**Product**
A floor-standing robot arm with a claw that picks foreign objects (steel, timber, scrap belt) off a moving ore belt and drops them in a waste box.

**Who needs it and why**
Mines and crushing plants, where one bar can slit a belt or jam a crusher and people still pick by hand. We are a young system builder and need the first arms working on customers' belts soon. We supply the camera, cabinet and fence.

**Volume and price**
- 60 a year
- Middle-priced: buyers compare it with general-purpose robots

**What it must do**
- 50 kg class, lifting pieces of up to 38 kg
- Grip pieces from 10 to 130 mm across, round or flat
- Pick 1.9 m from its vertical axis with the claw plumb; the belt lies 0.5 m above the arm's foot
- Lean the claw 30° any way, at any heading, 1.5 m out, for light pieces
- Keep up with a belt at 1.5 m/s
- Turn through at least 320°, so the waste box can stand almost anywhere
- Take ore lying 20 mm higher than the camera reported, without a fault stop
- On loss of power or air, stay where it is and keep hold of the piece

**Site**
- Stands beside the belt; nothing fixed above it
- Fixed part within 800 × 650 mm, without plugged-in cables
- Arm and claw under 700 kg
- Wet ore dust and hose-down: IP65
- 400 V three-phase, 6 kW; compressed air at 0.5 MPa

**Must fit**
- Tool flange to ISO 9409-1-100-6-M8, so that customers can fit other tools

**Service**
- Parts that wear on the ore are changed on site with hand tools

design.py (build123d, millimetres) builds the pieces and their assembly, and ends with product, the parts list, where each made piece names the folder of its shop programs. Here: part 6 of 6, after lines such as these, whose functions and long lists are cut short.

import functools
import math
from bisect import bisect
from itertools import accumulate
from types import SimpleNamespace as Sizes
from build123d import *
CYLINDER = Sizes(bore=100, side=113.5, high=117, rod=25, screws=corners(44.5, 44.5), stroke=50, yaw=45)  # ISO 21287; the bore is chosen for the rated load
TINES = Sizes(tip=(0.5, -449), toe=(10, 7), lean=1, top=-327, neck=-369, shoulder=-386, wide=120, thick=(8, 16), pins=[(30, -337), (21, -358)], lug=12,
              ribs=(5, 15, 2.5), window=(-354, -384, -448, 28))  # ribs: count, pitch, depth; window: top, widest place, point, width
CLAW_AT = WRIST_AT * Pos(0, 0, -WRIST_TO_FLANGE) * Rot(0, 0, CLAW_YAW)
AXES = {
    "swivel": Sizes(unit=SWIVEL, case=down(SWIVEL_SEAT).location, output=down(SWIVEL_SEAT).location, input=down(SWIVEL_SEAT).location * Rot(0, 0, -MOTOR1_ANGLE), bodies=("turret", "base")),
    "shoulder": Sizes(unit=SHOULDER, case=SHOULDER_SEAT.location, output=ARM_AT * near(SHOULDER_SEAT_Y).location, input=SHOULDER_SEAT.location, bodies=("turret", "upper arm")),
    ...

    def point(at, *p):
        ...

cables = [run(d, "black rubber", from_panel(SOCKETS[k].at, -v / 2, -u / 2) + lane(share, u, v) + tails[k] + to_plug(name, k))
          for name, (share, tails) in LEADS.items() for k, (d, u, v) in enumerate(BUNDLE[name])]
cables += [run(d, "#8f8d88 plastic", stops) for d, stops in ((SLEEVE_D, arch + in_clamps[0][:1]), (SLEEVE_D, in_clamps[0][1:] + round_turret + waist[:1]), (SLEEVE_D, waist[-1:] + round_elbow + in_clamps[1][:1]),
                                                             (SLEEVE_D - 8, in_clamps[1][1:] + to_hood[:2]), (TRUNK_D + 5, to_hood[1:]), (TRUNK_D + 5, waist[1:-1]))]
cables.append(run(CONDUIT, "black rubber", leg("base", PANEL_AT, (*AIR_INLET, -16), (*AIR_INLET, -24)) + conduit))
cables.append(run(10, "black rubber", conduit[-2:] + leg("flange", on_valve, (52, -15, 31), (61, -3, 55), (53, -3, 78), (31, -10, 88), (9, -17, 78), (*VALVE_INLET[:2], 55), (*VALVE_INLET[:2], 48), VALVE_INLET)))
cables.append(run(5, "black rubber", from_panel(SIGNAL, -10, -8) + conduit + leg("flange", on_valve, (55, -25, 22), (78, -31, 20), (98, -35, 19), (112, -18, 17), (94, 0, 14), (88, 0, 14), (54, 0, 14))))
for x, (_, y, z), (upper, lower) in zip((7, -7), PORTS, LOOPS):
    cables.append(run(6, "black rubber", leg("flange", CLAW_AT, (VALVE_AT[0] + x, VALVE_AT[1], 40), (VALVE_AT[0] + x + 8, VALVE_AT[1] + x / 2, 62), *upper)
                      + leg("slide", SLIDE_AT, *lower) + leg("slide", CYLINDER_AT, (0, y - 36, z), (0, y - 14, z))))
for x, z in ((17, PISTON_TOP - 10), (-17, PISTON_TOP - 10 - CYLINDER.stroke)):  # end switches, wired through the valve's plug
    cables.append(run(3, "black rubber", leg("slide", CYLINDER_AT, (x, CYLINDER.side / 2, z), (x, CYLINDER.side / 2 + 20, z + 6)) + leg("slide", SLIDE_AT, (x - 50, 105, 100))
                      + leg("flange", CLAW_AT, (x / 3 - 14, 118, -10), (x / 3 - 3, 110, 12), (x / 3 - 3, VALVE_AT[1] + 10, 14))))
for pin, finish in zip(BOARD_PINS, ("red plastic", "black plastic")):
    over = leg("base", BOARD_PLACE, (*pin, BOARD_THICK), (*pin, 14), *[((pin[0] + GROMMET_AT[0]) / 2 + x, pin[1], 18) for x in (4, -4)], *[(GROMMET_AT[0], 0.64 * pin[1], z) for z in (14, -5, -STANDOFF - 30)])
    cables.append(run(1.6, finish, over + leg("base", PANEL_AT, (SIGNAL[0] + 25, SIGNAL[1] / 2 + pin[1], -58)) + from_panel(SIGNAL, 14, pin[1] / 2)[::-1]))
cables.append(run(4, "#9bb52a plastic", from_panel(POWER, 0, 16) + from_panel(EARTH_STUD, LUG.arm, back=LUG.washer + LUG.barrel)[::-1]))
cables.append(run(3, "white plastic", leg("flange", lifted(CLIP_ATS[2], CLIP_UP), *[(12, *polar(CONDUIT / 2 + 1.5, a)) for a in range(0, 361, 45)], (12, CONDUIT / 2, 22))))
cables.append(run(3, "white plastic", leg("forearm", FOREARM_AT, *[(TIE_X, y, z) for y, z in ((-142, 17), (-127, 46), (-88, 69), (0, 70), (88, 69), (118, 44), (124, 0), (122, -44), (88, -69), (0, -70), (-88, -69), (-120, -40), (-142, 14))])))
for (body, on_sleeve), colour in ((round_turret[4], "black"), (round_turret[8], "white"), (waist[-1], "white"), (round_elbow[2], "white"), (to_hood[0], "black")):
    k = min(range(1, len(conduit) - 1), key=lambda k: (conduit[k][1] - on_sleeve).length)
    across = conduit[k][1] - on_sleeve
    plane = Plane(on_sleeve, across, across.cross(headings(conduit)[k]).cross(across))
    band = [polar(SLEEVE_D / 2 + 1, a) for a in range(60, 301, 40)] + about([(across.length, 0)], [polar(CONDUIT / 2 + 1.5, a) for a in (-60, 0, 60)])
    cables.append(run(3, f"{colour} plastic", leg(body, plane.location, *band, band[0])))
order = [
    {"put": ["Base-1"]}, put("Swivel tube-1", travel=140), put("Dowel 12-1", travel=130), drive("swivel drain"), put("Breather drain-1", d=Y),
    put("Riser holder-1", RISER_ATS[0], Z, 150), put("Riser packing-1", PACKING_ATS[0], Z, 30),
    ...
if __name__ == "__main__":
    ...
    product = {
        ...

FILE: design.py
        # The claw opens from 1 to 151, and each toe presses 830 N shut and 2300 N open. The full load, 520 N at 0.4 g, lies on the toes: at a friction of 0.2,
        # rounds of 10 to 110 pull out at 1800 N or more. Flat sides that the toes' edges only pinch slip at 320 N (thin), 540 N (108 wide) and 910 N (150 wide).
        # Load diagram: with the full load the claw hangs plumb, and the controller keeps its acceleration to 0.4 g; the top speeds are for lighter pieces.
        "tools": [{"on": "Tines-1", "at": point(CLAW_AT, 0, 0, TINES.tip[1] + 50), "payload_kg": 38}],
        "cables": cables,
        "order": order,
        "show": [{"move": {"swivel": -25, "shoulder": 8, "elbow": -4, "pitch": -4, "turn": 70, "grip": CYLINDER.stroke}, "seconds": 1.2},  # over the belt, open
                 {"move": {"swivel": -15, "shoulder": 28, "elbow": -6, "pitch": -22, "turn": 80, "yield": 10}, "seconds": 1.1},  # down on to the ore, following the belt
                 {"move": {"swivel": -11, "turn": 84, "grip": 3}, "seconds": 0.5},  # grip
                 {"move": {"swivel": 20, "shoulder": -10, "elbow": 4, "pitch": 6, "roll": 10, "yield": 0}, "seconds": 1.1},  # lift
                 {"move": {"swivel": 85, "shoulder": 30, "elbow": -40, "pitch": 2, "roll": 30, "turn": -40}, "seconds": 1.2},  # to the waste box
                 {"move": {"grip": CYLINDER.stroke}, "seconds": 0.4},  # drop
                 {"move": {name: 0 for name in (*AXES, "grip")}, "seconds": 1.3}],
        "stands": False,
        "mounted": ["Base-1"],
        # IP65 holds for motors, reducers, sockets, the claw's valve, base and belt rooms; the harness's ways through upper arm and hood are open and drain
        "spec": {"grams": 612000, "volts": 400, "watts": 6000, "ip": 65, "mates": [["Tool flange-1", "PCD 100"]]},  # an estimate, for the arm with its claw
    }
